Subject: Analytical balance for our laboratory range

Hello,

We supply quality-control and teaching laboratories and want our own analytical balance: a bench balance with a draught shield that weighs up to 220 g and reads to 0.1 mg. It will weigh powders and liquids all day, in rooms at 10 to 30 °C where people walk past. We expect to sell 3,000 a year.

It stands on a weighing table and may take up 240 mm in width, 480 mm in depth with everything open, and 400 mm in height. One person carries it, so keep it under 8 kg. Tables can be out of level by 5 mm in 500 mm.

Vessels are up to 65 mm across and 200 mm high. Users load them from either side or from above, so each opening must be at least 110 mm clear and must not need more than 3 N to open. They must see the sample throughout. Some users hang samples below the table, through a hole in it. Some will want to add a static eliminator later.

The balance must correct its own span without the user handling a reference weight. People lean on the pan when they wipe it, so a 50 N push must do no lasting harm. A spilled 100 ml beaker must not reach the mechanism. The surfaces under the sample must lift out without tools, for wiping with water or 70% ethanol.

Power comes from our 12 V, 1 A adapter, with a 5.5 x 2.1 mm barrel plug, centre negative. Data leaves by a nine-pin serial port and a USB type B port.

The maker is an instrument workshop that buys in its larger parts. Its moulders allow one slide in each injection mould. It has few skilled adjusters, so only the weighing mechanism may need setting by hand.

Regards,
Product management, laboratory equipment

---

**What 0.1 mg asks for**

Full load is 0.22 kg x 9.81 = 2.16 N. One digit is about 1 µN, or one part in 2.2 million. The other load cases are a 50 N push on the pan, a knock on the bench and a 100 ml spill.

**1. Balance the load with a coil.** A strain-gauge beam is simpler, but its creep and drift are far larger than one part in 2.2 million. Here a coil in a magnet's gap holds a lever level, and the coil current is the reading. Light through a slit in the lever's flag shows a two-field photodiode when the lever is level.

**2. Put a 1:10 lever between pan and coil.** The link pulls 10 mm from the fulcrum and the coil pushes at 100 mm. The lever's own weight offsets the empty pan and post and about half the range, so the coil gives about 0.11 N either way. At an estimated 14 N/A that is 8 mA, or 5 mW in 81 ohms. Without the lever, and so without its offset, the same coil would have to carry at least the 2.16 N: that is 154 mA, or 1.9 W beside the hinges.

**3. Cut guides, link and lever from one block.** A cell built from separate flexures has clamped joints that can creep and must be aligned. One block of 7075-T6 aluminium, 24 mm wide and 44 mm high, has neither problem. Its link and fulcrum hinges are 0.06 mm thick and its guide hinges 0.12 mm. Two screws bend leaves at the root of the upper guide to trim the off-centre error. The block is fixed only behind its guides, so the base can hardly strain it.

**Protecting hinges of 0.06 mm**

**4. Let the post give way.** A spring holds the post's stem up against the cell's hanger. Its rate is 70,000 x 1⁴ / (8 x 10³ x 10) = 0.88 N/mm, and 17 mm of compression gives 15 N. Above that the post sinks 1 mm and stands on the base. The hanger then carries about 16 N, which is 16 / (0.06 x 24) = 11 MPa in the link. A side blow tilts the post until it meets the deck's bore, 1.5 mm away. Two stops leave the lever about 0.3 mm each way.

**Correcting the span unaided**

**5. Lower a ring weight on to the post.** The weight is 140 g of non-magnetic stainless steel, 64% of the range. A 200 g ring of the same height would be 62 mm across and would push its holder's legs into the cell's shield. A geared motor turns a cam with 0.8 mm throw. The fork multiplies the cam's 1.6 mm stroke by 60/24, so it drops 4 mm at the weight. The ring lands after 2 mm and the fork moves clear. The cam stops at dead centre, where the load cannot turn it back. Motor and pivot sit in holes drilled in one jig, so the lift needs no setting.

**Air, spills and heat around the pan**

**6. Slide three glass doors rearward.** A hinged door of the same 182 mm length would sweep far beyond the 240 mm width. Acrylic is lighter, but it holds static and ethanol can craze it. A side door's glass weighs 182 x 255 x 3 mm x 2.5 g/cm³ = 0.35 kg, so friction of about 0.4 at the start gives 1.4 N. An inner knob on each door is also its stop.

**7. Raise a collar round the post.** Spread over the 180 x 156 mm floor plate, 100 ml stands under 4 mm deep. The collar rises 13 mm above the plate and 1 mm above the draught ring, and the pan covers it. The pan is 91 mm across with a flat recess of 75 mm, and clears the ring by about 2 mm. Pan, ring and floor plate are loose stainless pieces, placed by the post and three pegs.

**8. Keep the main board out of the cell's space.** Under the deck it would warm the cell. It lies in a steel tower behind the chamber instead, above a row of vents. A closed steel box covers cell and lift. The tower's front wall has a 109 x 34 mm opening behind a bonded plate, for a static eliminator, and the port panel has a socket for it.

**A base that is stiff but portable**

**9. Cast the base in aluminium, on three feet.** Iron would be stiffer. The floor alone, about 213 x 367 x 4 mm, would then gain 1.4 kg and take the balance from 7 to 8.4 kg. Three feet cannot rock. The two front ones turn, 170 mm apart and 260 mm ahead of the fixed heel. The worst table needs 2.6 + 0.9 = 3.5 mm of travel, and each wheel can wind in 5.5 mm. At the pan's axis the support reaches 54 mm to each side, beyond the pan's 45.5 mm radius, so a push on its rim does not tip the balance.

**How the pieces are made**

- **Base:** die-cast A380 with 4 mm walls, draft and cored bosses. Cell pads are faced and dowel holes reamed.
- **Housing, cap, top frame, handles, knobs:** moulded ABS. One slide forms the housing's port panel, another the frame's clip pockets. The slanted key-board holes would need a further slide, so they are drilled in a jig.
- **Tower, uprights, shield, fork, lift bracket, floor plate:** laser cut and bent, without tools of their own.
- **Corner posts and door tracks:** extruded and sawn, one section for both sides.
- **Cell block:** sawn, bored, drilled and wire eroded, with the hinges cut last.
- **Magnet pot, pole, post, stem, weight, pan hub:** turned.
- **Pan and draught ring:** drawn from sheet and polished.
- **Bought:** gear motor, magnet, photodiode, emitter, display, bubble level, sockets, switches, standoffs and screws.

**Order of assembly**

1. Fit port cover, bubble level and feet to the base.
2. Build magnet and coil, then the cell with its stops, sensor board, stem, spring and post.
3. Screw the cell to the base from below.
4. Fit lift, fork, weight, guard and spring holder. Seal the wires into the curb, trim the off-centre error while its screws can be reached, and close the shield.
5. Fit windows, key film, tracks, posts and key board to the housing, and screw it down.
6. Fit main board, uprights and tower.
7. Lay in floor plate, ring and pan. Add front pane, side doors, cap, top door and top frame.
8. Close the rear cover and calibrate at the six loads from 0 to 220 g.

**Check against the brief**

- **220 g:** met by the force sum above: 8 mA through 81 ohms needs 0.65 V, and the supply gives 12 V.
- **0.1 mg, at 10 to 30 °C:** to be tested. One digit is an estimated 1.3 µV at the converter, which may be linear only to about 2 µV. That is 2 / 1.3 = 1.5 digits, or 0.15 mg, most of the 0.2 mg linearity error usual in balances that read to 0.1 mg. This is the main weak spot, so each balance is calibrated at 0, 50, 100, 150, 200 and 220 g, with weights of certified value. The controller stores how far each reading lies off a straight line and corrects between them. The error that remains is part of the test; if it is too large, a more linear converter is needed. A thermistor in the magnet pot allows a temperature correction.
- **Size:** met. It is 218 mm wide over the handles, 430 mm deep with side doors open, and 354 mm high, or about 357 mm with a foot raised for the worst table.
- **Under 8 kg:** met at an estimated 7 kg.
- **Table out of level:** met, 3.5 mm of 5.5 mm.
- **Vessels:** met. The recess is 75 mm across, and the side opening leaves 221 mm above the pan's rim.
- **Openings of 110 mm:** met, 129 mm at the sides and 131 mm above.
- **View of the sample:** met through the front pane and doors.
- **3 N to open:** about 1.4 N by calculation, to be tested.
- **Own span correction:** met in function; its repeatability is to be tested.
- **Weighing below the table:** met as a provision, by an M4 thread in the stem above a 10 mm opening. The hook for it isn't in the model yet.
- **Static eliminator:** met as a provision.
- **50 N push:** met at the cell's thin hinges for a central push, with 11 MPa in the link and, with about 2 N more from the lever's stop, 12 MPa in the fulcrum. Bending at the stop adds about 21 MPa, and 7075-T6 yields only near 500 MPa. The pan's 0.6 mm sheet and a push on its rim are to be tested, once the bending of the sheet and the load on the guide hinges are worked out.
- **Spill:** met at the post. The floor plate has no lip at its sides, so seepage along the door grooves is to be tested, as is seepage under the tower's foot, where an earthing spring's channel passes.
- **Surfaces that lift out:** met, without tools. The floor plate is larger than the openings, so it must be turned on edge to pass out through a side.
- **12 V, 1 A:** met at an estimated 4 W of 12 W.
- **Data ports:** met, by a nine-pin D-sub and a USB type B socket in the port panel.
- **One slide per mould, setting only in the cell:** met.
- **3,000 a year:** not shown. That is about 12 each working day, so the hours for wire eroding, trimming and calibrating must be worked out.

The doors overlap but are not airtight, so a strong draught will still disturb the reading. Whether people walking past do so stays open until it is tested; if they do, the 1.3 mm gaps between side doors and tower must be closed. With both feet wound right in, the keel clears the table by only about 0.9 mm.

design.py (build123d, millimetres) builds the pieces and their assembly, and ends with product, the parts list, where each made piece names the folder of its shop programs. Its other words: bodies: what moves as one, the first standing still; joins: how the copies of a body hold; joints: a tree, each at 0 in the pose drawn; after: joints that move first; holds_by: the pair that keeps a setting, or hand, or load; lifts_off: kept on by its weight, or free to be pulled out; loose: taken away before the rest moves; stops: copies that meet at the end of a range; followers: pushed along until they touch; springs: their two ends; cables: drawn only; order: each copy with the way it comes from, and how far; show: about six seconds of the product at work; comes_out: pulls right out; along: threaded on before the wire is fixed; flexes: a piece that bends as the hinge; bends: pressed aside as the other moves; carries: the load of its use; yearly: how many are made in a year; spec: the ratings, loads, sizes and flows of such a product; harnesses: wires and cables with their ends, holds and runs, cut to length. Part 1 of 3:

FILE: design.py
"""Analytical balance, 220 g by 0.1 mg: one-piece force-compensation cell, internal weight, three-door draft shield."""
from functools import cache
from math import cos, hypot, radians, sin, sqrt, tan

from build123d import *

SIDES = (-1, 1)
UP, DOWN, REAR, FRONT, RIGHT, LEFT = (0, 0, 1), (0, 0, -1), (0, 1, 0), (0, -1, 0), (1, 0, 0), (-1, 0, 0)
FOOTED = (Align.CENTER, Align.CENTER, Align.MIN)
HUNG = (Align.CENTER, Align.CENTER, Align.MAX)
M3_CLEAR, M3_LOOSE, PILOT = 3.4, 3.8, 2.3

# Case: the seam climbs from the nose and levels off under the chamber
WIDTH, DEPTH, NOSE_R, TAIL_R = 213, 367, 28, 6
SEAM_NOSE, SEAM, SLOPE, SWEEP_R, BAND = 30, 62, 13, 350, 7.5
BASE_WALL, CHINE_NOSE, CHINE_TAIL = 4, 17, 25
KEEL_W, KEEL_Y, KEEL_Z, KEEL_LEAN = 160, 112, 6, 17
LABEL_W, LABEL_H, LABEL_Z = 136, 42, 34.5
WALL, DECK_W, DECK_Y, DECK_Z, DECK_LEAN = 2.5, 196, 105, 84, 5
DECK_REAR, PAN_Y = 364.5, 186
FEET, FOOT_D, HEEL_Y = [(s * 85, 92) for s in SIDES], 42, 352
FOOT_H, FOOT_PITCH, FOOT_RISE, BOLT_Z, FOOT_BOSS_Z = 10, 1.25, 5.5, 7.8, 33  # wound right in, the feet keep the keel off the bench
CASE_SCREWS, CASE_Z = [(s * 92, y) for s in SIDES for y in (150, 340)], 58
NOSE_SCREWS, NOSE_Z = [(s * 65, 9) for s in SIDES], 26  # hold the console down over its switches
CASE_POSTS = [(CASE_SCREWS, CASE_Z), (NOSE_SCREWS, NOSE_Z)]
PORT_D, PORT_RECESS = 10, 1.2  # opening for weighing below the bench

# Console: x across, y up the slope
CONSOLE = Plane((0, 0, SEAM_NOSE + BAND), x_dir=RIGHT, z_dir=(0, -sin(radians(SLOPE)), cos(radians(SLOPE))))
FILM_W, FILM_Y, FILM_R, FILM_T = 200, (6, 101), (22, 3), 0.3
KEY, TARE, KEY_H, ROW_Y, ROW_PITCH, CROSS, KEY_PITCH = (12, 12), (25, 15), 0.5, 27, 19, (67, 68), 18
KEYS = [((-77 + i * ROW_PITCH, ROW_Y), KEY) for i in range(4)] + [((3, ROW_Y), TARE), ((27, ROW_Y), KEY)]
KEYS += [((CROSS[0] + i * KEY_PITCH, CROSS[1] + j * KEY_PITCH), KEY) for i, j in ((0, 1), (-1, 0), (0, 0), (1, 0), (0, -1))]
SCREEN, SCREEN_W, SCREEN_H, LEVEL, LEVEL_D, LAMP, LAMP_D = (-19, 67), 108, 34, (78, 28), 13, (43, 29), 3
PANE_T, PANE_LAP, BOARD_T = 1, 2, 1.6
SWITCH_H, KEY_PLAY, KEY_TRAVEL, KEY_SINK = 9.5, 0.3, 0.25, 0.9  # play and sink each take 0.3 of scatter in switch and boss
KEY_BOARD = CONSOLE.offset(KEY_H - FILM_T - KEY_PLAY - SWITCH_H - BOARD_T)
KEY_TOP = KEY_BOARD.offset(BOARD_T)
KEY_BOARD_EDGE = [(-84, 12), (62, 12), (62, 42), (95, 42), (95, 100), (-99, 100), (-99, 30)]
KEY_BOARD_HOLES, KEY_PILOT_L = [(-86, 42), (-48, 16), (19, 16), (-90, 95), (50, 81), (86, 50)], 8
KEY_SEATS = [Plane(KEY_TOP.from_local_coords(p), z_dir=-CONSOLE.z_dir) for p in KEY_BOARD_HOLES]
DISPLAY_GAP, DISPLAY_T, DISPLAY_PINS_Y, DISPLAY_HOLES = 3, 1.2, 25, [(i * 52, j * 24.5) for i in SIDES for j in SIDES]
DISPLAY_SCREWS = [(SCREEN[0] + x, SCREEN[1] + y) for x, y in DISPLAY_HOLES]
HOST = (-101, 64)  # mouth of the USB-A socket
LEVEL_AT, LEVEL_Z = tuple(CONSOLE.from_local_coords(LEVEL))[:2], 31

# Tower and port panel
SKIN, TOWER_W, TOWER_Y, TOWER_REAR, TOWER_TOP, TOWER_R = 1.5, 184, 268, 363, 327, 8
COVER_W, PANEL_FOOT_W, PANEL_TOP, SEAM_GAP, COVER_GAP = 147, 151, 138.5, 0.2, 0.6
REAR_SCREW_Z, REAR_SCREW_DX, NICK_X, NICK = (151, 317), 5.5, 82.5, (2, 2.5)
FLANGE_W, FLANGE_L, FLANGE_RELIEF, FLANGE_SCREWS = 144, 15, 4, [(s * 65, 277) for s in SIDES]  # the tower's front foot
LEAF_W, LEAF_T, LEAF_L, LEAF_TIP, LEAF_KINK = 8, 0.3, (-30, 5), 4, 7  # earths the floor plate
GROMMET_AT, GROMMET_D, GROMMET_HOLES = (58, 314), 25, {"console": (-3.5, -6), "lift": (7, 0), "sensor": (-3.5, 6)}
UPRIGHT_T, UPRIGHT_W, UPRIGHT_TOP, UPRIGHT_LEGS = 3, 19, 328, (18, 38)
UPRIGHT_SCREWS, CAP_SCREWS = [[(s * COVER_W / 2, y) for s in SIDES] for y in (350, 330)]
PLATE_W, PLATE_H, PLATE_T, PLATE_Z, PLATE_LAP = 121, 46, 0.6, 177.5, 6
MAIN_Z, MAIN_W, MAIN_Y = 116, 126, (285, 361.5)
MAIN_HOLES = [(s * 55, y) for s in SIDES for y in (292, 337)]
SERIAL_X, DEVICE_X, IONISER_X, DC_X, PORT_Z, PORT_Y = 48, 14.5, -11, -37.5, 124, 362
VENTS, VENT_PITCH, VENT_Z, VENT_H, SEAL_AT, SEAL_D, LOCK_AT = 14, 9.8, 97, 22, (19.6, 97.5), 21, (49, 73.5)

# Draft shield
GLASS, GLASS_PLAY, DOOR_X, DOOR_Y, DOOR_L, DOOR_Z = 3, 0.25, 93.3, 116, 182, 80
PANE_W, PANE_Y, LID_Y, LID_L = 178.4, 107.1, 110, 178
TRACK_L, TRACK_WALL = 160, 1.6
POST_X, POST_Y, POST_SCREW = (87, 96.4), 105.3, (92.5, 111)
CAP_Z, FRAME_Z, CREASE_Z, FRAME_TOP, FRAME_W, FRAME_Y = 338, 323, 338, 344, 201, (101, 367)
OPENING_W, OPENING_Y = 173, 114
BARB, BARB_L, BARB_Z, BARB_X, BARB_Y, KEY_RIB = 1, 20, CAP_Z - WALL, 68, 351, 1.5  # the frame clips on to the cap
HANDLE_Y, TOP_HANDLE_Y, HANDLE_Z, HANDLE_L, HANDLE_H, HANDLE_T, NECK = 131, 127, 119, 44, 11.5, 7, 1
KNOB_D, KNOB_H, KNOB_GRIP, BUSH_D, BACK_T, KNURLS = 11, 6, 1.5, 5, 1.5, 16
FLOOR_W, FLOOR_Y, FLOOR_T, FLOOR_LIP = 180, (111, 267.5), 1, 6
PAN_D, PAN_H, PAN_T, PAN_Z, DISH_D, DISH_H = 91, 7, 0.6, 102, 75, 1
RING_D, RING_TOP_D, RING_BORE, RING_H = 123, 103, 95, 12
COLLAR_D, COLLAR_TOP, RING_OPEN, PEG_D = 32, DECK_Z + FLOOR_T + RING_H + 1, 88, 4  # a spill leaves over the ring before it tops the collar
RING_PEGS = [(p.position.X, PAN_Y + p.position.Y) for p in PolarLocations((RING_OPEN - PEG_D) / 2 - 0.3, 3, 90)]
FLOOR_HOLES = [([(0, PAN_Y)], COLLAR_D + 1.5), (RING_PEGS, PEG_D + 0.8)]
TOP_TRAVEL = TOWER_Y - TOP_HANDLE_Y - KNOB_D / 2
SIDE_TRAVEL = TOWER_Y - HANDLE_Y - KNOB_D / 2 + TOWER_R - sqrt(TOWER_R**2 - (DOOR_X - KNOB_H - TOWER_W / 2 + TOWER_R) ** 2)

# Cell: y from the pan's axis, z from the block's underside
CELL_Z, CELL_W, CELL_H, HANGER, FIXED, SHELF = 14, 24, 44, 11, (80, 100), (159, 5)
CELL = Pos(0, PAN_Y, CELL_Z)
HINGE, GUIDE_HINGE, GUIDE, NOTCH_R, LINK_R = 0.06, 0.12, 5, 2.5, 1.5
GUIDE_HINGES, LINK_Y, LINK_HINGES, FULCRUM, POT_Y = (14, 74), 14, (14, 29.5), (24, 29.5), 124  # lever 10 : 100, pivoted level with its centre of mass
NECK_Y, NECK_Z = [FULCRUM[0] + s * (NOTCH_R + HINGE / 2) for s in SIDES], [FULCRUM[1] + s * NOTCH_R for s in SIDES]
WINDOWS = [(8, 36, 80, 39), (8, 12.5, 12.5, 36), (76, 22.5, 80, 36), (NECK_Y[1], 22.5, 76, 27.5), (NECK_Y[1], 22.5, 29.5, NECK_Z[1]),
           (8, 5, 80, 8), (15.5, 8, 18.5, NECK_Z[1]), (18.5, NECK_Z[0], NECK_Y[0], NECK_Z[1])]  # y0, z0, y1, z1
NOTCHES = [(y, z + s * (NOTCH_R + GUIDE_HINGE / 2), NOTCH_R) for y in GUIDE_HINGES for z in (GUIDE / 2, CELL_H - GUIDE / 2) for s in SIDES]
NOTCHES += [(LINK_Y + s * (LINK_R + HINGE / 2), z, LINK_R) for z in LINK_HINGES for s in SIDES]
NOTCHES += [(y, FULCRUM[1], NOTCH_R) for y in NECK_Y]
CELL_BOLTS, CELL_DOWELS, ARM_SCREWS = [(s * 7, 95) for s in SIDES], [(s * 8, 85) for s in SIDES], [(36, 31.5), (71, 31.5)]
CELL_BOLT_Z = KEEL_Z + 4.2
# Corner load: each screw bends a leaf, which tilts the upper guide's root; both together trim fore and aft, their difference left and right
TRIM_SCREWS, TRIM_Y, TRIM_Z, TRIM_LEAF, TRIM_SLIT = [(s * 7, 96.5) for s in SIDES], (84, 93), CELL_H - 8, 1.5, 3
JAW_Y, JAW_TOP, JAW_GAP, JAW_T, CAN_D = 149, 35, 3.5, 5, 4.7
POT_D, POT_H, POT_BORE, POT_FLOOR, POT_RING = 44, 18, 32, 3, 19
POT_TOP = SHELF[1] + POT_H
POT_FEET, POT_POSTS = [(0, s * POT_RING) for s in SIDES], [(s * POT_RING, 0) for s in SIDES]
STOP_AT, STOP_GAP = (-POT_RING * sin(radians(30)), -POT_RING * cos(radians(30))), 0.3
PROBE_AT, PROBE_L = (-POT_RING * cos(radians(45)), POT_RING * sin(radians(45))), 15  # the thermistor's tip lies level with the magnet's seat
MAGNET_D, MAGNET_H, POLE_D, POLE_H = 22, 7, 23, 6
CENTRE_D, COIL_SCREWS = 4, [(s * 7, 0) for s in SIDES]  # one pin centres pot, magnet and pole; a gauge pin in the pole centres the coil while it is screwed tight
GAP_Z = SHELF[1] + POT_FLOOR + MAGNET_H
FORMER_BORE, FORMER_D, COIL_D, FORMER_H, FORMER_TOP = 24, 25.6, 30, 11, 3
ARM_T, ARM_Z, ARM_TOP, ARM_Y, ARM_DECK, SHIM = 1, 25, 36, 31, (102, 132), 1
TAIL_W, FLAG_ROOT, FLAG_Y, FLAG_Z, SLIT, SLIT_Z = 7, (135, 146), 154, (27.5, 33), (5, 1), 30
DECK_HOLES = [([(0, POT_Y)], CENTRE_D + 2), ([(x, POT_Y) for x, _ in COIL_SCREWS], 4)]
SPACER, SCREEN_T, WASHER = 15, 2, 0.5
SENSOR_Z, SENSOR_W, SENSOR_Y = POT_TOP + SPACER + SCREEN_T + WASHER, 46, (-8, 37)
LEVER_SWING = 0.2

# Pan post, internal weight and its lift
POST_Z, POST_D, SEAT_D, SEAT_H, CONE_Z, CONE_H, CONE_TIP = CELL_Z + CELL_H, 8, 19, 4, 89, 6.5, 5.4
HUB_D, HUB_FLANGE = 12, 24
# Overload: a spring of 15 N holds the stem's flange up against the hanger; beyond that the post sinks on to the base, or tilts against the deck
STEM_D, STEM_BORE, STEM_FLANGE, STEM_FLANGE_T, SPRING_BORE, SPRING_Z, SPIGOT_H = 7, 9, 2 * HANGER, 3, 13, 14, 2
SPRING_D, SPRING_WIRE, SPRING_L = 11, 1, CELL_H + SPIGOT_H - SPRING_Z
TOMMY_D, TOMMY_Z, SPANNER_HOLES = 2, 16, [(s * 7, 0) for s in SIDES]  # by these holes post and stem are screwed tight, with no torque on the hinges
OVERLOAD = CELL_Z - STEM_FLANGE_T - KEEL_Z - BASE_WALL
WEIGHT_D, WEIGHT_H, WEIGHT_BORE, WEIGHT_CONE, WEIGHT_LIFT, DIMPLE = 52, 8.8, 12, 2, 2, 2.2  # 140 g
WEIGHT_Z = POST_Z + SEAT_H + WEIGHT_LIFT
LIFT_Z, LIFT_T, LIFT_Y, LIFT_SCREWS = 22, 1.5, (120, 160), [(10, 127), (10, 153)]
CAM_Y, CAM_Z, CAM_X, CAM_D, CAM_W, THROW, VANE_R = 150, 36, -18, 20, 6, 0.8, 7.4
CAM_SENSOR_X, CAM_SENSOR_Z = CAM_X + CAM_W + 10, LIFT_Z + LIFT_T + 5.5
LUG_SCREW, LUG_T = (CAM_SENSOR_X + 4, CAM_Y), 2
FORK_W, FORK_DROP, FORK_WEB, FORK_TIP, TIP_Y = 40, 10, (-5, 38), 2, 8
PIVOT_Y, PIVOT_Z, PIVOT_D = 126, CAM_Z + CAM_D / 2 + THROW + FORK_DROP, 3
CHEEK_X, PIVOT_HOLE, MOTOR_HOLES = FORK_W / 2 + 0.3 + LIFT_T, PIVOT_D + 0.1, [(0, 4.1), (-4.5, 1.8), (4.5, 1.8)]  # boss and screws of an N20 gear motor
COLUMNS, COLUMN_Z, COLUMN_H, GUARD_T, GUARD_GAP, HOLDER_T = [(s * 30, 226) for s in SIDES], 20, 50, 2, 1, 0.6
HOLDER_Z = COLUMN_Z + COLUMN_H + GUARD_T
SHIELD_X, SHIELD_Y, SHIELD_TOP, SHIELD_FOOT, SHIELD_T = (-54, 37), (117, 353), 78, 14, 1.5
SHIELD_EAR = SHIELD_TOP - 2 * SHIELD_T - 0.5
SHIELD_SCREWS = [(x + s * 8, y) for s, x in zip(SIDES, SHIELD_X) for y in (140, 330)]
WIRE_GAPS = {"lift": (SHIELD_X[1] + 4, 165), "sensor": (SHIELD_X[1] + 4, 305)}  # in the curb under the shield


def facing(point, way):
    return Plane(point, z_dir=way).location


def prism(width, y0, y1, z0, z1, draft, radii=None):
    """A block that narrows from z0 to z1; radii: its front and rear corners."""
    with BuildSketch(Plane.XY.offset(z0)) as plan:
        with Locations((0, (y0 + y1) / 2)):
            Rectangle(width, y1 - y0)
        for end, r in zip((0, -1), radii or ()):
            fillet(plan.vertices().group_by(Axis.Y)[end], r)
    face = plan.sketch.face()
    return Solid.extrude_taper(face if z1 > z0 else -face, (0, 0, z1 - z0), draft)


def pegs(places, d, z0, z1, draft=2, mode=Mode.ADD):
    """Bosses or cored holes from z0 to their tips at z1, where they are d across."""
    with Locations(*[facing((x, y, z0), UP if z1 > z0 else DOWN) for x, y in places]):
        Cone(d / 2 + abs(z1 - z0) * tan(radians(draft)), d / 2, abs(z1 - z0), align=FOOTED, mode=mode)


def holes(places, d, depth):
    """Holes that enter at each place, against its z."""
    with Locations(*places):
        Cylinder(d / 2, depth, align=HUNG, mode=Mode.SUBTRACT)


def tapped(places, d, core, thread, drilled):
    """Blind tapped holes, with the drill's point."""
    holes(places, d, thread)
    holes(places, core, drilled)
    with Locations(*places), Locations((0, 0, -drilled)):
        Cone(0, core / 2, core / 2 / tan(radians(59)), align=HUNG, mode=Mode.SUBTRACT)


def box(x0, x1, y0, y1, z0, z1, mode=Mode.ADD):
    with Locations(((x0 + x1) / 2, (y0 + y1) / 2, (z0 + z1) / 2)):
        Box(abs(x1 - x0), abs(y1 - y0), abs(z1 - z0), mode=mode)


def bent(plane, middle, t, inner_r):
    """The section of a bent sheet, from the corners of its middle line."""
    with BuildSketch(plane) as section:
        with BuildLine():
            FilletPolyline(*middle, radius=inner_r + t / 2)
        trace(line_width=t)
    return section.sketch


def turned(outline):
    with BuildPart() as part:
        with BuildSketch(Plane.XZ):
            Polygon(*outline, align=None)
        revolve()
    return part.part


def ring(d, bore, height):
    return turned([(bore / 2, 0), (d / 2, 0), (d / 2, height), (bore / 2, height)])


# ---------------------------------------------------------------- case
@cache
def below_seam(lift=0):
    rise = tan(radians(SLOPE))
    with BuildPart() as part:
        with BuildSketch(Plane.YZ) as side:
            Polygon((-50, -60), (DEPTH + 50, -60), (DEPTH + 50, SEAM + lift), ((SEAM - SEAM_NOSE) / rise, SEAM + lift), (-50, SEAM_NOSE + lift - 50 * rise), align=None)
            fillet(side.vertices().group_by(Axis.Y)[-1].sort_by(Axis.X)[0], SWEEP_R)
        extrude(amount=WIDTH, both=True)
    return part.part


@cache
def tub(inset, draft):
    """The base as a solid, its faces set in by inset."""
    sides = prism(WIDTH - 2 * inset, inset, DEPTH - inset, SEAM, 0, draft, (NOSE_R - inset, TAIL_R - inset))
    with BuildPart() as keel:
        with BuildSketch(Plane.XY.offset(KEEL_Z + inset)), Locations((0, KEEL_Y + DEPTH / 2)):
            RectangleRounded(KEEL_W - 1.5 * inset, DEPTH - 1.5 * inset, 20)
        extrude(amount=22, taper=-KEEL_LEAN)
        add(sides, mode=Mode.INTERSECT)
        fillet(keel.faces().sort_by(Axis.Z)[0].edges(), 2)
    with BuildPart() as part:
        add(sides)
        split(bisect_by=Plane((0, 0, CHINE_NOSE + inset), z_dir=(0, CHINE_NOSE - CHINE_TAIL, DEPTH)))
        fillet(part.faces().sort_by(Axis.Z)[0].edges(), 3 - inset / 2)
        add(keel.part)
    return part.part


def base_hollows(grow=0):
    """What the lower die cores out: wells for the case and cell screws, and the level's pedestal."""
    with BuildPart() as part:
        for places, z in CASE_POSTS:
            pegs(places, 8 + 2 * grow, 12, z - BASE_WALL + grow, 1.5)
        pegs(CELL_PADS, 8 + 2 * grow, KEEL_Z - 1, CELL_BOLT_Z + grow, 3)
        pegs([LEVEL_AT], 10 + 2 * grow, 12, LEVEL_Z - BASE_WALL + grow)
    return part.part


def label_recess(reach=10):
    return Pos(0, DEPTH - 1.5, LABEL_Z) * Rot(-89, 0, 0) * prism(LABEL_W - 2, -LABEL_H / 2 + 1, LABEL_H / 2 - 1, 0, reach, -10, (1, 1))


def host_opening(reach=10):
    """Room for the grip of a USB-A plug, 16 x 8, in a shallow recess."""
    mouth = KEY_BOARD * Pos(HOST[0] + 0.5, HOST[1], -3.6) * Rot(0, -90, 0)
    return mouth * (prism(9, -9, 9, 0, reach, -3, (1.5, 1.5)) + Pos(-2, 0) * prism(15, -12, 12, 4.2, reach, -5, (1.5, 1.5)))


CELL_PADS, DOWEL_PADS = [[(x, PAN_Y + y) for x, y in places] for places in (CELL_BOLTS, CELL_DOWELS)]


def curb():
    """The rim on which the cell's shield stands."""
    (x0, x1), (y0, y1) = SHIELD_X, SHIELD_Y
    with BuildPart() as part:
        with Locations(((x0 + x1) / 2, 0)):
            add(prism(x1 - x0 + 11, y0 - 1, y1 + 1, CELL_Z, KEEL_Z, -3, (1, 1)))
            add(prism(x1 - x0 + 5, y0 + 2, y1 - 2, CELL_Z, KEEL_Z, 3, (2, 2)), mode=Mode.SUBTRACT)
        add([Pos(*at) * prism(8, -2, 2, KEEL_Z + BASE_WALL, CELL_Z, -3) for at in WIRE_GAPS.values()], mode=Mode.SUBTRACT)
    return part.part


@cache
def base_casting(stock=0):
    with BuildPart() as bosses:
        add(curb())
        pegs(CELL_PADS, 14.5, KEEL_Z, CELL_Z + stock, 3)
        pegs(DOWEL_PADS, 8, KEEL_Z, CELL_Z + stock, 3)
        pegs(SHIELD_SCREWS, 7, KEEL_Z, CELL_Z, 3)
        pegs(COLUMNS, 7, KEEL_Z, COLUMN_Z)
        pegs(LIFT_SCREWS, 7, KEEL_Z, LIFT_Z)
        pegs(FEET, 14, 10, FOOT_BOSS_Z)
        for places, z in CASE_POSTS:
            pegs(places, 13, 10, z, 1.5)
        pegs([LEVEL_AT], 16, 10, LEVEL_Z + stock)
    with BuildPart() as part:
        add(tub(0, 1) & below_seam())
        add(tub(BASE_WALL, 1.5) - bosses.part, mode=Mode.SUBTRACT)
        add([base_hollows(), label_recess(), host_opening()], mode=Mode.SUBTRACT)
        pegs([(0, HEEL_Y)], 5, KEEL_Z + 1, 0, 20)  # the fixed rear foot
        add(Pos(48.5, 0) * prism(12, DEPTH - 10, DEPTH + 5, KEEL_Z - 1, KEEL_Z + 1.5, 15), mode=Mode.SUBTRACT)
        holes([(0, PAN_Y, CELL_Z)], PORT_D, CELL_Z)
        pegs([(0, PAN_Y)], 2 * PORT_D, KEEL_Z, KEEL_Z + PORT_RECESS, 15, Mode.SUBTRACT)
        pegs(FEET, 14, CHINE_NOSE + 3, FOOT_H + FOOT_RISE, 3)  # stops for the wheels
        pegs(FEET, 5.5, FOOT_BOSS_Z, 10, 1, Mode.SUBTRACT)
        for places, z in CASE_POSTS:
            pegs(places, 4, z, z - BASE_WALL, 1.5, Mode.SUBTRACT)
    return part.part


def make_base():
    with BuildPart() as part:
        add(base_casting())
        holes([(*p, CELL_Z) for p in CELL_PADS], 4.5, CELL_Z)
        holes([(*p, LIFT_Z) for p in SHIELD_SCREWS + COLUMNS + LIFT_SCREWS + DOWEL_PADS], 3, LIFT_Z)
        holes([(*p, FOOT_BOSS_Z) for p in FEET], 8, 20)
    return part.part


def make_port_cover():
    """A soft plug that lies flush in the keel"""
    r, t = PORT_D / 2 + 0.1, PORT_RECESS
    return turned([(0, -t), (r + 3, -t), (r + 3, 0), (r, 0), (r, 2), (r - 0.4, 2.5), (r - 1.5, 2.5), (r - 1.6, 0), (0, 0)])


@cache
def hood(inset):
    """The upper housing as a solid, its faces set in by inset."""
    low = 20
    out, spread = (SEAM - low) * tan(radians(0.6)) - inset, (DECK_Z - 55) * tan(radians(DECK_LEAN)) - inset
    with BuildPart() as part:
        add(prism(WIDTH + 2 * out, -out, DEPTH + out, low, DECK_Z, 0.6, (NOSE_R + out, TAIL_R + out)) & below_seam(BAND - inset))
        if not inset:
            top = part.faces().filter_by(lambda face: face.normal_at().Z > 0.9)
            fillet(Shell(top).edges().filter_by(lambda edge: sum(edge in face.edges() for face in top) == 1), 2.4)
        add(prism(DECK_W + 2 * spread, DECK_Y - spread, DECK_REAR + spread, 55, DECK_Z - inset, DECK_LEAN, (3 + spread,) * 2) - below_seam(BAND - 4))
    return part.part


def film_outline(grow=0):
    with BuildSketch() as outline:
        with Locations((0, sum(FILM_Y) / 2)):
            Rectangle(FILM_W + 2 * grow, FILM_Y[1] - FILM_Y[0] + 2 * grow)
        for end, r in zip((0, -1), FILM_R):
            fillet(outline.vertices().group_by(Axis.Y)[end], r + grow)
    return outline.sketch


def window_outlines(grow=0):
    with BuildSketch() as outline:
        with Locations(SCREEN):
            RectangleRounded(SCREEN_W + 2 * grow, SCREEN_H + 2 * grow, 3 + grow)
        with Locations(LEVEL):
            Circle(LEVEL_D / 2 + grow)
        with Locations(LAMP):
            Circle(LAMP_D / 2 + grow)
    return outline.sketch


def key_outlines(grow):
    with BuildSketch() as outline:
        for at, (w, h) in KEYS:
            with Locations(at):
                RectangleRounded(w + 2 * grow, h + 2 * grow, 1 + grow)
    return outline.sketch


RIB_X = [(i - (VENTS - 1) / 2) * VENT_PITCH for i in range(VENTS)]
BACK = Plane((0, DECK_REAR, 0), x_dir=RIGHT, z_dir=FRONT)  # the panel's outer face: x across, y up


def port_openings():
    with BuildPart() as part:
        with BuildSketch(BACK):
            with Locations((SERIAL_X, PORT_Z)):  # DE-9 D-sub, screw locks 25 apart
                SlotOverall(31.6, 6.6)
                RectangleRounded(19.5, 11, 2.5)
            with Locations((DEVICE_X, PORT_Z - 0.9)):  # USB type B
                Rectangle(12.8, 11.8)
            with Locations((IONISER_X, PORT_Z)):  # mini-DIN
                Circle(6.5)
            with Locations((DC_X, PORT_Z)):  # barrel plug 5.5 x 2.1
                Circle(5.2)
            with Locations(LOCK_AT):  # security slot 3 x 7
                Rectangle(3, 7)
            with Locations(*[(x + VENT_PITCH / 2, VENT_Z) for x in RIB_X[:-1] if abs(x + VENT_PITCH / 2 - SEAL_AT[0]) > SEAL_D / 2]):
                SlotOverall(VENT_H - 2, 2, rotation=90)
            with Locations(SEAL_AT):
                Circle(3)
        extrude(amount=3.5, both=True)
    return part.part


def panel_outline(grow=0):
    foot, top = PANEL_FOOT_W / 2 - SEAM_GAP + grow, COVER_W / 2 - SEAM_GAP + grow
    return [(-foot, DECK_Z), (foot, DECK_Z), (top, PANEL_TOP + grow), (-top, PANEL_TOP + grow)]


def track_beams(grow=0):
    """The steps under the deck that carry the door grooves."""
    return [Pos(s * (DOOR_X + 3), 0) * prism(13.6 + 2 * grow, DOOR_Y - 2 - grow, DEPTH, DECK_Z, DOOR_Z - 3.6 - grow, 1) for s in SIDES]


def board_boss_cores(grow=0):
    with BuildPart() as part:
        pegs(MAIN_HOLES, 3.4 + 2 * grow, DECK_Z - 4, MAIN_Z - 10, 1)
    return part.part


def housing_moulding():
    with BuildPart() as inside:
        add(track_beams())
        pegs(CASE_SCREWS, 7, DECK_Z, CASE_Z, 0.6)
        pegs(UPRIGHT_SCREWS + FLANGE_SCREWS, 6, DECK_Z, DECK_Z - 11, 1)
        pegs([(0, PAN_Y)], POST_D + 7, DECK_Z, SHIELD_TOP + 0.4)
    with BuildPart() as part:
        add(hood(0) - below_seam())
        add(hood(WALL) - inside.part, mode=Mode.SUBTRACT)
        pegs(CASE_SCREWS, 7, SEAM + 4, CASE_Z, 0.6)
        pegs(NOSE_SCREWS, 7, NOSE_Z + 12.2, NOSE_Z, 0.6)
        with BuildPart():  # the key board's bosses
            pegs([(seat.origin.X, seat.origin.Y - 0.5) for seat in KEY_SEATS], 6, SEAM, NOSE_Z, 0.6)
            split(bisect_by=KEY_TOP)
            split(bisect_by=CONSOLE.offset(-WALL / 2), keep=Keep.BOTTOM)
        with BuildPart() as panel:
            with BuildSketch(BACK):
                Polygon(*panel_outline(), align=None)
            extrude(amount=WALL)
            split(bisect_by=Plane((0, DECK_REAR - WALL, DECK_Z), z_dir=(0, 1, -tan(radians(1)))))
            with BuildSketch(BACK):
                Polygon(*panel_outline(), align=None)
                Polygon(*panel_outline(-2), align=None, mode=Mode.SUBTRACT)
                with Locations(*[(x, VENT_Z) for x in RIB_X if abs(x - SEAL_AT[0]) > SEAL_D / 2]):
                    SlotOverall(VENT_H, 3, rotation=90)
            extrude(amount=-1.2)
        add(port_openings(), mode=Mode.SUBTRACT)
        # console: a seat for the film, rebates for the windows, and under each key a hollow whose floor is its stop
        extrude(CONSOLE.offset(-FILM_T) * film_outline(0.3), 2, UP, mode=Mode.SUBTRACT)
        extrude(CONSOLE.offset(-FILM_T - PANE_T) * window_outlines(PANE_LAP + 0.4), 3, UP, mode=Mode.SUBTRACT)
        extrude(CONSOLE * window_outlines(), 4, DOWN, mode=Mode.SUBTRACT)
        holes([CONSOLE.from_local_coords(at) + (0, 0, 2) for at, _ in KEYS], 7, 7)
        extrude(CONSOLE.offset(-FILM_T - KEY_SINK) * key_outlines(1.5), 2, UP, mode=Mode.SUBTRACT)
        # deck: door grooves, and rebates for the tracks
        for s in SIDES:
            add(Pos(s * (DOOR_X + GLASS / 2), 0) * prism(GLASS + 2 * GLASS_PLAY, DOOR_Y + 1, DEPTH, DOOR_Z, DECK_Z + 1, -1), mode=Mode.SUBTRACT)
            add(Pos(s * (DOOR_X - GLASS_PLAY - TRACK_WALL + 5), 0) * prism(10.1, DOOR_Y - 0.1, DOOR_Y + TRACK_L + 0.1, DOOR_Z - TRACK_WALL, DECK_Z + 1, -1), mode=Mode.SUBTRACT)
        # the collar that keeps spills out, the bore that stops the post sideways, pegs for floor plate and ring
        pegs([(0, PAN_Y)], COLLAR_D, DECK_Z, COLLAR_TOP, 1)
        pegs([(0, PAN_Y)], COLLAR_D - 3.8, COLLAR_TOP, DECK_Z, 1, Mode.SUBTRACT)
        pegs([(0, PAN_Y)], POST_D + 3, SHIELD_TOP, DECK_Z, 1, Mode.SUBTRACT)
        pegs(RING_PEGS, PEG_D, DECK_Z, DECK_Z + 4, 1)
        # the earth spring's bed, and the way for the harnesses
        x, y = FLANGE_SCREWS[0]
        for end, depth in ((y + LEAF_L[1] + 0.5, LEAF_T), (TOWER_Y + 2, 1)):
            box(x - LEAF_W / 2 - 0.3, x + LEAF_W / 2 + 0.3, y + LEAF_L[0] - LEAF_TIP - 1, end, DECK_Z - depth, DECK_Z, Mode.SUBTRACT)
        holes([(*GROMMET_AT, DECK_Z)], GROMMET_D, WALL)
        pegs(MAIN_HOLES, 6.6, DECK_Z, MAIN_Z, 1)
        add(board_boss_cores(), mode=Mode.SUBTRACT)
        pegs(MAIN_HOLES, PILOT, MAIN_Z, MAIN_Z - 10, 0.5, Mode.SUBTRACT)
        pegs(UPRIGHT_SCREWS + FLANGE_SCREWS, PILOT, DECK_Z, DECK_Z - 9.5, 0.5, Mode.SUBTRACT)
        pegs(CASE_SCREWS, 2.5, CASE_Z, DOOR_Z - 4, 0.5, Mode.SUBTRACT)
        pegs(NOSE_SCREWS, 2.6, NOSE_Z, NOSE_Z + 10.3, 0.5, Mode.SUBTRACT)
        holes([(s * POST_SCREW[0], POST_SCREW[1], DECK_Z) for s in SIDES], M3_CLEAR, WALL)
    return part.part


def make_housing():
    with BuildPart() as part:
        add(housing_moulding())
        tapped(KEY_SEATS, PILOT, PILOT, KEY_PILOT_L, KEY_PILOT_L)
    return part.part


def key_pads():
    with BuildPart() as part:
        extrude(key_outlines(KEY_H), KEY_H, taper=45)
    return part.part


def make_key_film():
    with BuildPart() as part:
        extrude(film_outline() - window_outlines(), FILM_T)
        add(Pos(0, 0, FILM_T) * key_pads())
        add(key_pads(), mode=Mode.SUBTRACT)
    return part.part


def make_display_window():
    with BuildPart() as part:
        with BuildSketch():
            RectangleRounded(SCREEN_W + 2 * PANE_LAP, SCREEN_H + 2 * PANE_LAP, 3 + PANE_LAP)
        extrude(amount=PANE_T)
    return part.part


def make_disc(d, height):
    with BuildPart() as part:
        Cylinder(d / 2, height, align=FOOTED)
    return part.part


def make_level_window():
    return make_disc(LEVEL_D + 2 * PANE_LAP, PANE_T)


def make_lamp_window():
    return make_disc(LAMP_D + 2 * PANE_LAP, PANE_T)


def make_seal():
    return make_disc(SEAL_D, FILM_T)


def make_foot_wheel():
    rim = FOOT_D / 2 - 1.5
    with BuildPart() as part:
        add(turned([(0, 0), (8, 0), (9.5, 1.5), (10, 6), (rim - 2.5, 6), (rim - 2.5, 4), (rim, 4), (rim, FOOT_H), (rim - 2.5, FOOT_H), (rim - 2.5, 8.2), (10, 8.2), (9.5, FOOT_H), (0, FOOT_H)]))
        with Locations((0, 0, 7)), PolarLocations(rim - 0.5, 12):
            Cylinder(2, 6)
        add(Pos(0, 0, BOLT_Z) * Rot(180, 0, 0) * make_foot_bolt(), mode=Mode.SUBTRACT)
    return part.part


# ---------------------------------------------------------------- tower and draft shield
def make_tower():
    x, y0, y1 = (TOWER_W - SKIN) / 2, TOWER_Y + SKIN / 2, TOWER_REAR - SKIN / 2
    with BuildPart() as part:
        path = [(-COVER_W / 2, y1), (-x, y1), (-x, y0), (x, y0), (x, y1), (COVER_W / 2, y1)]
        extrude(bent(Plane.XY.offset(DECK_Z), path, SKIN, TOWER_R - SKIN), TOWER_TOP - DECK_Z, UP)
        with BuildSketch(BACK):
            Polygon(*panel_outline(SEAM_GAP), align=None)
            with Locations(*[(s * (COVER_W / 2 + REAR_SCREW_DX), z) for s in SIDES for z in REAR_SCREW_Z]):
                Circle(M3_LOOSE / 2)
            with Locations(*[(s * NICK_X, z) for s in SIDES for z in (DECK_Z, TOWER_TOP)]):
                Rectangle(NICK[0], 2 * NICK[1])
        extrude(amount=5, mode=Mode.SUBTRACT)
        box(-FLANGE_W / 2 - SKIN, FLANGE_W / 2 + SKIN, TOWER_Y, TOWER_Y + SKIN, DECK_Z, DECK_Z + FLANGE_RELIEF, Mode.SUBTRACT)
        foot = [(y0, DECK_Z + FLANGE_RELIEF), (y0, DECK_Z + SKIN / 2), (TOWER_Y + FLANGE_L, DECK_Z + SKIN / 2)]
        extrude(bent(Plane.YZ, foot, SKIN, SKIN), FLANGE_W / 2, both=True)
        holes([(*p, DECK_Z + SKIN) for p in FLANGE_SCREWS], M3_LOOSE, SKIN)
        with BuildSketch(Plane.XZ.offset(-TOWER_Y)), Locations((0, PLATE_Z)):  # seat of the optional ioniser
            RectangleRounded(PLATE_W - 2 * PLATE_LAP, PLATE_H - 2 * PLATE_LAP, 3)
        extrude(amount=-SKIN, mode=Mode.SUBTRACT)
    return part.part


def make_earth_spring():
    """Clamped under the tower's foot; its tip presses up on the floor plate."""
    (y0, y1), z, kink = LEAF_L, LEAF_T / 2, radians(LEAF_KINK)
    with BuildPart() as part:
        extrude(bent(Plane.YZ, [(y1, z), (y0, z), (y0 - LEAF_TIP * cos(kink), z + LEAF_TIP * sin(kink))], LEAF_T, 1.5), LEAF_W / 2, both=True)
        holes([(0, 0, LEAF_T)], M3_CLEAR, LEAF_T)
    return part.part


COVER_HOLES = [(s * (COVER_W / 2 - REAR_SCREW_DX), z) for s in SIDES for z in REAR_SCREW_Z]


def make_rear_cover():
    with BuildPart() as part:
        box(COVER_GAP - COVER_W / 2, COVER_W / 2 - COVER_GAP, PANEL_TOP + COVER_GAP, TOWER_TOP - COVER_GAP, 0, SKIN)
        holes([(*p, SKIN) for p in COVER_HOLES], M3_LOOSE, SKIN)
    return part.part


def make_wall_plate():
    with BuildPart() as part:
        with BuildSketch():
            RectangleRounded(PLATE_W, PLATE_H, 5)
        extrude(amount=PLATE_T)
    return part.part


UPRIGHT_HOLES = [((0, screws[0][1] + SKIN - TOWER_REAR, z), way) for screws, z, way in ((UPRIGHT_SCREWS, DECK_Z, DOWN), (CAP_SCREWS, UPRIGHT_TOP, UP))]


def make_upright():
    """Ties tower, rear cover, deck and cap together."""
    t = UPRIGHT_T
    with BuildPart() as part:
        path = [(-UPRIGHT_LEGS[0], DECK_Z + t / 2), (-t / 2, DECK_Z + t / 2), (-t / 2, UPRIGHT_TOP - t / 2), (-UPRIGHT_LEGS[1], UPRIGHT_TOP - t / 2)]
        extrude(bent(Plane.YZ, path, t, t), UPRIGHT_W / 2, both=True)
        holes([facing((s * REAR_SCREW_DX, 0, z), REAR) for s in SIDES for z in REAR_SCREW_Z], 3, t)
        holes([facing(*hole) for hole in UPRIGHT_HOLES], M3_CLEAR, t)
    return part.part


POST_L = CAP_Z - WALL - DECK_Z


def post_section():
    (x0, x1), groove, lip = POST_X, PANE_W / 2 + GLASS_PLAY, DOOR_X - GLASS_PLAY
    y0, y1 = PANE_Y - GLASS_PLAY, PANE_Y + GLASS
    with BuildSketch() as section:
        Polygon((x0, POST_Y), (x1, POST_Y), (x1, DOOR_Y), (lip, DOOR_Y), (lip, DOOR_Y + 3), (lip - 1.5, DOOR_Y + 3), (lip - 2.5, DOOR_Y - 1), (x0, y1 + 1.4),
                (x0, y1), (groove, y1), (groove, y0), (x0, y0), align=None)
        fillet(section.vertices(), 0.4)
    return section.sketch


def make_corner_post():
    with BuildPart() as part:
        extrude(post_section(), POST_L / 2, both=True)
        tapped([facing((*POST_SCREW, s * POST_L / 2), (0, 0, s)) for s in SIDES], 3, 2.5, 9, 11)
    return part.part


def track_section():
    inner, outer = GLASS / 2 + GLASS_PLAY, GLASS / 2 + GLASS_PLAY + TRACK_WALL
    top = DECK_Z - DOOR_Z
    with BuildSketch() as section:
        Polygon((-outer, -TRACK_WALL), (outer, -TRACK_WALL), (outer, top), (inner, top), (inner, 0), (-inner, 0), (-inner, top), (-outer, top), align=None)
        fillet(section.vertices().group_by(Axis.Y)[-1], 0.5)
    return section.sketch


def make_door_track():
    with BuildPart() as part:
        extrude(track_section(), TRACK_L)
    return part.part


BARBS = [Pos(s * BARB_X, POST_Y) * Rot(0, 0, -90) for s in SIDES] + [Pos(s * POST_X[1], BARB_Y) * Rot(0, 0, 90 - 90 * s) for s in SIDES]


def make_cap():
    under, rib = CAP_Z - WALL, PANE_W / 2 + GLASS_PLAY + 1
    side = DOOR_X - GLASS_PLAY
    with BuildPart() as part:
        box(-POST_X[1], POST_X[1], POST_Y, TOWER_REAR, under, CAP_Z)
        box(-OPENING_W / 2, OPENING_W / 2, OPENING_Y, TOWER_Y, under, CAP_Z, Mode.SUBTRACT)
        for s in SIDES:  # inner walls of the side doors' grooves, and guides of the top door
            add(Pos(s * (side - 1.1), 0) * prism(2.2, DOOR_Y + 4, TOWER_REAR, under, TOWER_TOP, 1))
            add(Pos(s * rib, 0) * prism(2, DOOR_Y, TOWER_REAR, CAP_Z, FRAME_TOP - WALL, 1))
            add(Pos(s * (POST_X[1] - KEY_RIB / 2), 0) * prism(KEY_RIB, DOOR_Y, TOWER_REAR, CAP_Z, CAP_Z + 3, 1))  # keeps the frame's rail from spreading
        with BuildSketch(Plane.XZ):
            Polygon((0, BARB_Z), (BARB, BARB_Z), (BARB, BARB_Z + 0.5), (0, CAP_Z), align=None)
        barb = extrude(amount=BARB_L / 2, both=True, mode=Mode.PRIVATE)
        add([place * barb for place in BARBS])
        for y in (TOWER_Y, TOWER_REAR - 2.2):
            add(prism(2 * side - 2, y, y + 2.2, under, TOWER_TOP, 1))
        add(prism(OPENING_W, LID_Y - 2, LID_Y, CAP_Z, FRAME_TOP - WALL, 1))
        pegs(CAP_SCREWS, 6, under, UPRIGHT_TOP, 1)
        pegs(CAP_SCREWS, PILOT, UPRIGHT_TOP, under, 0.5, Mode.SUBTRACT)
        holes([(s * POST_SCREW[0], POST_SCREW[1], CAP_Z) for s in SIDES], M3_CLEAR, WALL)
    return part.part


def frame_room(grow=0):
    return prism(2 * (DOOR_X + GLASS + 0.5 + grow), POST_Y - 0.6 - grow, DEPTH + 10, FRAME_Z - 1, FRAME_TOP - WALL + grow, 0.5)


def barb_pockets(end):
    """What a slide from the rear forms in the frame's skirt."""
    z = BARB_Z + 1.2
    with BuildPart() as part:
        for s in SIDES:
            box(s * BARB_X - BARB_L / 2 - 1, s * BARB_X + BARB_L / 2 + 1, POST_Y - BARB - 0.3, end, z - 1.3, z + 1.3)
            add(Pos(s * POST_X[1], 0, z) * Rot(-90, 0, 0) * prism(2 * BARB + 0.4, -1.25, 1.25, BARB_Y - BARB_L / 2 - 1, end, -0.5))
    return part.part


def make_top_frame():
    with BuildPart() as part:
        add(prism(FRAME_W, *FRAME_Y, CREASE_Z, FRAME_TOP, 24, (4, 4)))
        add(prism(FRAME_W, *FRAME_Y, CREASE_Z, FRAME_Z, 7.5, (4, 4)))
        fillet(part.faces().sort_by(Axis.Z)[-1].edges(), 1)
        add(frame_room(), mode=Mode.SUBTRACT)
        box(-OPENING_W / 2, OPENING_W / 2, OPENING_Y, DEPTH + 1, FRAME_Z, FRAME_TOP, Mode.SUBTRACT)
        add(barb_pockets(DEPTH + 1), mode=Mode.SUBTRACT)
        for s in SIDES:  # these drop inside the cap's ribs, behind the heads of the post screws
            add(Pos(s * (POST_X[1] - 1.5 * KEY_RIB - 0.1), 0) * prism(KEY_RIB, OPENING_Y, TOWER_REAR, FRAME_TOP - WALL, CAP_Z + 0.5, 1))
    return part.part


# Panes: length, height and the handle's hole
FRONT_PANE = (PANE_W, POST_L - 0.5, [])
SIDE_DOOR = (DOOR_L, CAP_Z - WALL - 3 * GLASS_PLAY - DOOR_Z, [(HANDLE_Y - DOOR_Y, HANDLE_Z - DOOR_Z)])
TOP_DOOR = (PANE_W, LID_L, [(PANE_W / 2, TOP_HANDLE_Y - LID_Y)])
STUD_HOLE = BUSH_D + 0.5


def make_pane(length, height, studs):
    with BuildPart() as part:
        with BuildSketch():
            RectangleRounded(length, height, 1, align=Align.MIN)
        extrude(amount=GLASS)
        for at in studs:
            holes([(*at, GLASS)], STUD_HOLE, GLASS)
    return part.part


HANDLE_FOOT = NECK + BACK_T


def make_handle():
    """The glass lies on z = 0."""
    end, top = HANDLE_L / 2, NECK + HANDLE_H
    with BuildPart() as part:
        with BuildSketch(Plane.XZ) as side:
            with BuildLine():
                Polyline((1.5 - end, top - 2), (-end, HANDLE_FOOT), (end, HANDLE_FOOT), (end - 1.5, top - 2))
                ThreePointArc((end - 1.5, top - 2), (0, top), (1.5 - end, top - 2))
            make_face()
            fillet(side.vertices().group_by(Axis.Y)[-1], 2)
        extrude(amount=HANDLE_T, both=True)
        add(prism(2 * HANDLE_L, -HANDLE_T / 2, HANDLE_T / 2, HANDLE_FOOT, top + 1, 2), mode=Mode.INTERSECT)
        add([Pos(s * 11.25, 0) * prism(15, -1.7, 1.7, HANDLE_FOOT, top - 3.3, 1, (1, 1)) for s in SIDES], mode=Mode.SUBTRACT)
        pegs([(0, 0)], 3.9, HANDLE_FOOT, HANDLE_FOOT + 7, 0.5, Mode.SUBTRACT)  # for an M3 heat-set insert
    return part.part


def make_handle_back():
    """Closes the handle's pockets and bushes the hole in the glass; a piece of its own"""
    with BuildPart() as part:
        add(prism(HANDLE_L, -HANDLE_T / 2, HANDLE_T / 2, HANDLE_FOOT, NECK, 2))
        with BuildSketch():
            SlotOverall(KNOB_D, HANDLE_T - 1)
        extrude(amount=NECK)
        Cylinder(BUSH_D / 2, GLASS - 0.5, align=HUNG)
        holes([(0, 0, HANDLE_FOOT)], 3.1, HANDLE_FOOT + GLASS)
    return part.part


def make_knob_screw():
    return facing((0, 0, -KNOB_GRIP), DOWN) * make_hexagon(5.5, 2, 3, 12)


def make_knob():
    with BuildPart() as part:
        pegs([(0, 0)], KNOB_D - 0.2, 0, -KNOB_H, 0.8)
        chamfer(part.faces().sort_by(Axis.Z)[0].edges(), 0.3)
        with PolarLocations(KNOB_D / 2 + 0.15, KNURLS, 180 / KNURLS):
            Cone(0.65, 0.55, KNOB_H, align=HUNG, mode=Mode.SUBTRACT)
        add(make_knob_screw(), mode=Mode.SUBTRACT)
    return part.part


FLOOR_NOTCH = (POST_X[0] - 0.5, DOOR_Y + 3.5)


def make_floor_plate():
    t, (y0, y1) = FLOOR_T, FLOOR_Y
    with BuildPart() as part:
        extrude(bent(Plane.YZ, [(y0, t / 2), (y1 - t / 2, t / 2), (y1 - t / 2, FLOOR_LIP)], t, t), FLOOR_W / 2, both=True)
        for s in SIDES:
            box(s * FLOOR_NOTCH[0], s * FLOOR_W, y0, FLOOR_NOTCH[1], 0, t, Mode.SUBTRACT)
        for places, d in FLOOR_HOLES:
            holes([(*p, t) for p in places], d, t)
    return part.part


def ring_line():
    """The middle line of the draft ring before it is pierced and trimmed: a floor, the wall round the pan, the rim and the cone."""
    t = PAN_T
    run, fall = (RING_D - RING_TOP_D) / 2, RING_H - 1.3 * t
    return [(0, t / 2), (RING_BORE / 2 - 0.2, t / 2), (RING_BORE / 2 + 0.6, RING_H - t / 2), (RING_TOP_D / 2, RING_H - t / 2), (RING_TOP_D / 2 + 1.4 * run, RING_H - t / 2 - 1.4 * fall)]


def make_draft_ring():
    with BuildPart() as part:
        revolve(bent(Plane.XZ, ring_line(), PAN_T, 2 * PAN_T))
        Cylinder(RING_D / 2, RING_H + 1, align=FOOTED, mode=Mode.INTERSECT)
        holes([(0, 0, PAN_T)], RING_OPEN, PAN_T)
    return part.part


def pan_form(inset, depth=PAN_H):
    """The pan as a solid: a shallow dish, with two grooves across its rim."""
    r, dish = PAN_D / 2 - inset, DISH_D / 2
    with BuildPart() as part:
        with BuildSketch(Plane.XZ) as half:
            Polygon((0, -depth), (r, -depth), (r, -inset), (dish + 3, -inset), (dish, -DISH_H - inset), (0, -DISH_H - inset), align=None)
            fillet(half.vertices().group_by(Axis.X)[-1].sort_by(Axis.Y)[-1], 3 * PAN_T - inset)
        revolve()
        with BuildSketch(Plane.YZ), Locations((0, 3.2 - 0.8)):
            Circle(3.2 + inset)
        extrude(amount=PAN_D, both=True, mode=Mode.SUBTRACT)
    return part.part


def make_pan():
    return pan_form(0) - pan_form(PAN_T)


HUB_H = PAN_Z - DISH_H - PAN_T - CONE_Z
HUB_OUTSIDE = [(HUB_D / 2 - 0.5, 0), (HUB_D / 2, 0.5), (HUB_D / 2, HUB_H - 1.5), (HUB_FLANGE / 2, HUB_H - 1.5), (HUB_FLANGE / 2, HUB_H)]
HUB_SOCKET = [(POST_D / 2, 0), (2.5, CONE_H * (POST_D - 5) / (POST_D - CONE_TIP))]


def make_pan_hub():
    return turned([*HUB_OUTSIDE, (0, HUB_H), (0, 9.5), (2.5, 8), *HUB_SOCKET[::-1]])


# ---------------------------------------------------------------- weighing cell
def cell_side():
    """Hanger, two guide beams, link and lever, joined by thin hinges."""
    with BuildSketch() as side:
        Polygon((-HANGER, 0), (SHELF[0], 0), (SHELF[0], JAW_TOP), (JAW_Y, JAW_TOP), (JAW_Y, SHELF[1]), (FIXED[1], SHELF[1]), (FIXED[1], CELL_H), (-HANGER, CELL_H), align=None)
        with BuildSketch(mode=Mode.SUBTRACT) as under_leaves:
            (y0, y1), end, top = TRIM_Y, FIXED[1] + 2, CELL_H - TRIM_LEAF
            Polygon((y0, TRIM_Z), (end, TRIM_Z), (end, CELL_H - GUIDE), (y1, CELL_H - GUIDE), (y1, top), (y0, top), align=None)
            fillet(under_leaves.vertices(), 1)
        for y0, z0, y1, z1 in WINDOWS:
            with Locations((y0, z0)):
                Rectangle(y1 - y0, z1 - z0, align=Align.MIN, mode=Mode.SUBTRACT)
        for y, z, r in NOTCHES:
            with Locations((y, z)):
                Circle(r, mode=Mode.SUBTRACT)
    return side.sketch


JAW_CUTS = [(-JAW_GAP / 2, JAW_GAP / 2)] + [(s * (JAW_GAP / 2 + JAW_T), s * CELL_W / 2) for s in SIDES]

def make_cell_block():
    with BuildPart() as part:
        extrude(Plane.YZ * cell_side(), CELL_W / 2, both=True)
        for x0, x1 in JAW_CUTS:
            box(x0, x1, JAW_Y, SHELF[0], 0, JAW_TOP, Mode.SUBTRACT)
        holes([facing((CELL_W / 2, FLAG_Y, SLIT_Z), RIGHT)], CAN_D + 0.1, CELL_W)
        with BuildSketch(Plane.XY.offset(CELL_H)), Locations((0, FIXED[1])):
            SlotOverall(2 * (FIXED[1] - TRIM_Y[0]), TRIM_SLIT, rotation=90)
        extrude(amount=-GUIDE - 0.5, mode=Mode.SUBTRACT)
        holes([(*p, CELL_H) for p in TRIM_SCREWS], 3, GUIDE)
        holes([(0, 0, CELL_H)], STEM_BORE, CELL_H)
        holes([(0, 0, CELL_H)], SPRING_BORE, CELL_H - SPRING_Z)
        tapped([facing((*p, 0), DOWN) for p in CELL_BOLTS], 4, 3.3, 9.5, 12.5)
        tapped([facing((*p, 0), DOWN) for p in CELL_DOWELS], 3, 2.9, 6.5, 7)
        holes([(x, POT_Y + y, SHELF[1]) for x, y in POT_FEET], M3_CLEAR, SHELF[1])
        holes([(0, POT_Y, SHELF[1])], CENTRE_D + 0.1, SHELF[1])
        holes([(STOP_AT[0], POT_Y + STOP_AT[1], SHELF[1])], 2.5, SHELF[1])  # for the key that sets the lower stop
        holes([facing((CELL_W / 2, *p), RIGHT) for p in ARM_SCREWS], 3.1, CELL_W)
    return part.part


def make_magnet_pot():
    with BuildPart() as part:
        Cylinder(POT_D / 2, POT_H, align=FOOTED)
        holes([(0, 0, POT_H)], POT_BORE, POT_H - POT_FLOOR)
        tapped([(*p, POT_H) for p in POT_POSTS + [STOP_AT]], 3, 2.5, 8, 10)
        holes([(*STOP_AT, POT_H), (*PROBE_AT, POT_H)], 2.5, POT_H)
        holes([(0, 0, POT_FLOOR)], CENTRE_D, POT_FLOOR)
        tapped([facing((*p, 0), DOWN) for p in POT_FEET], 3, 2.5, 8, 10)
    return part.part


def make_pole():
    return ring(POLE_D, CENTRE_D, POLE_H)


FORMER_OUTSIDE = [(FORMER_D / 2, FORMER_H), (FORMER_D / 2, 1), (COIL_D / 2, 1), (COIL_D / 2, 0)]


def make_coil_former():
    inner = FORMER_H - FORMER_TOP
    with BuildPart() as part:
        add(turned([*FORMER_OUTSIDE, (FORMER_BORE / 2, 0), (FORMER_BORE / 2, inner), (CENTRE_D / 2, inner), (CENTRE_D / 2, FORMER_H)]))
        holes([(*p, FORMER_H) for p in COIL_SCREWS], 3, FORMER_TOP)
    return part.part


def make_coil():
    return ring(COIL_D, FORMER_D + 0.1, POLE_H)


ARM_X = CELL_W / 2 + SHIM + ARM_T


def make_lever_arm():
    """A channel that straddles the block, carries the coil and ends in the slit flag."""
    t, x, z = ARM_T, ARM_X - ARM_T / 2, ARM_Z + ARM_T / 2
    with BuildPart() as part:
        extrude(bent(Plane.XZ.offset(-ARM_DECK[1]), [(-x, ARM_TOP), (-x, z), (x, z), (x, ARM_TOP)], t, t), ARM_DECK[1] - ARM_Y, FRONT)
        box(-ARM_X, ARM_X, ARM_Y, ARM_DECK[0], ARM_Z, ARM_Z + 2.5 * t, Mode.SUBTRACT)
        box(1.5 * t, TAIL_W, ARM_DECK[1], FLAG_ROOT[0], ARM_Z, ARM_Z + t)
        extrude(bent(Plane.XZ.offset(-FLAG_ROOT[0]), [(TAIL_W, z), (0, z), (0, FLAG_Z[1])], t, t), FLAG_ROOT[1] - FLAG_ROOT[0], REAR)
        box(-t / 2, t / 2, FLAG_ROOT[1], SHELF[0] - 1, *FLAG_Z)
        with Locations((0, FLAG_Y, SLIT_Z)):
            Box(t, *SLIT, mode=Mode.SUBTRACT)
        holes([facing((ARM_X, *p), RIGHT) for p in ARM_SCREWS], 3.2, 2 * ARM_X)
        for places, d in DECK_HOLES:
            holes([(*p, ARM_Z + t) for p in places], d, t)
    return part.part


def make_magnet_cover():
    with BuildPart() as part:
        with BuildSketch():
            RectangleRounded(POT_D + 4, POT_D, 8)
        extrude(amount=SCREEN_T)
        holes([(*p, SCREEN_T) for p in POT_POSTS], M3_CLEAR, SCREEN_T)
        holes([(*STOP_AT, SCREEN_T)], 3, SCREEN_T)
    return part.part
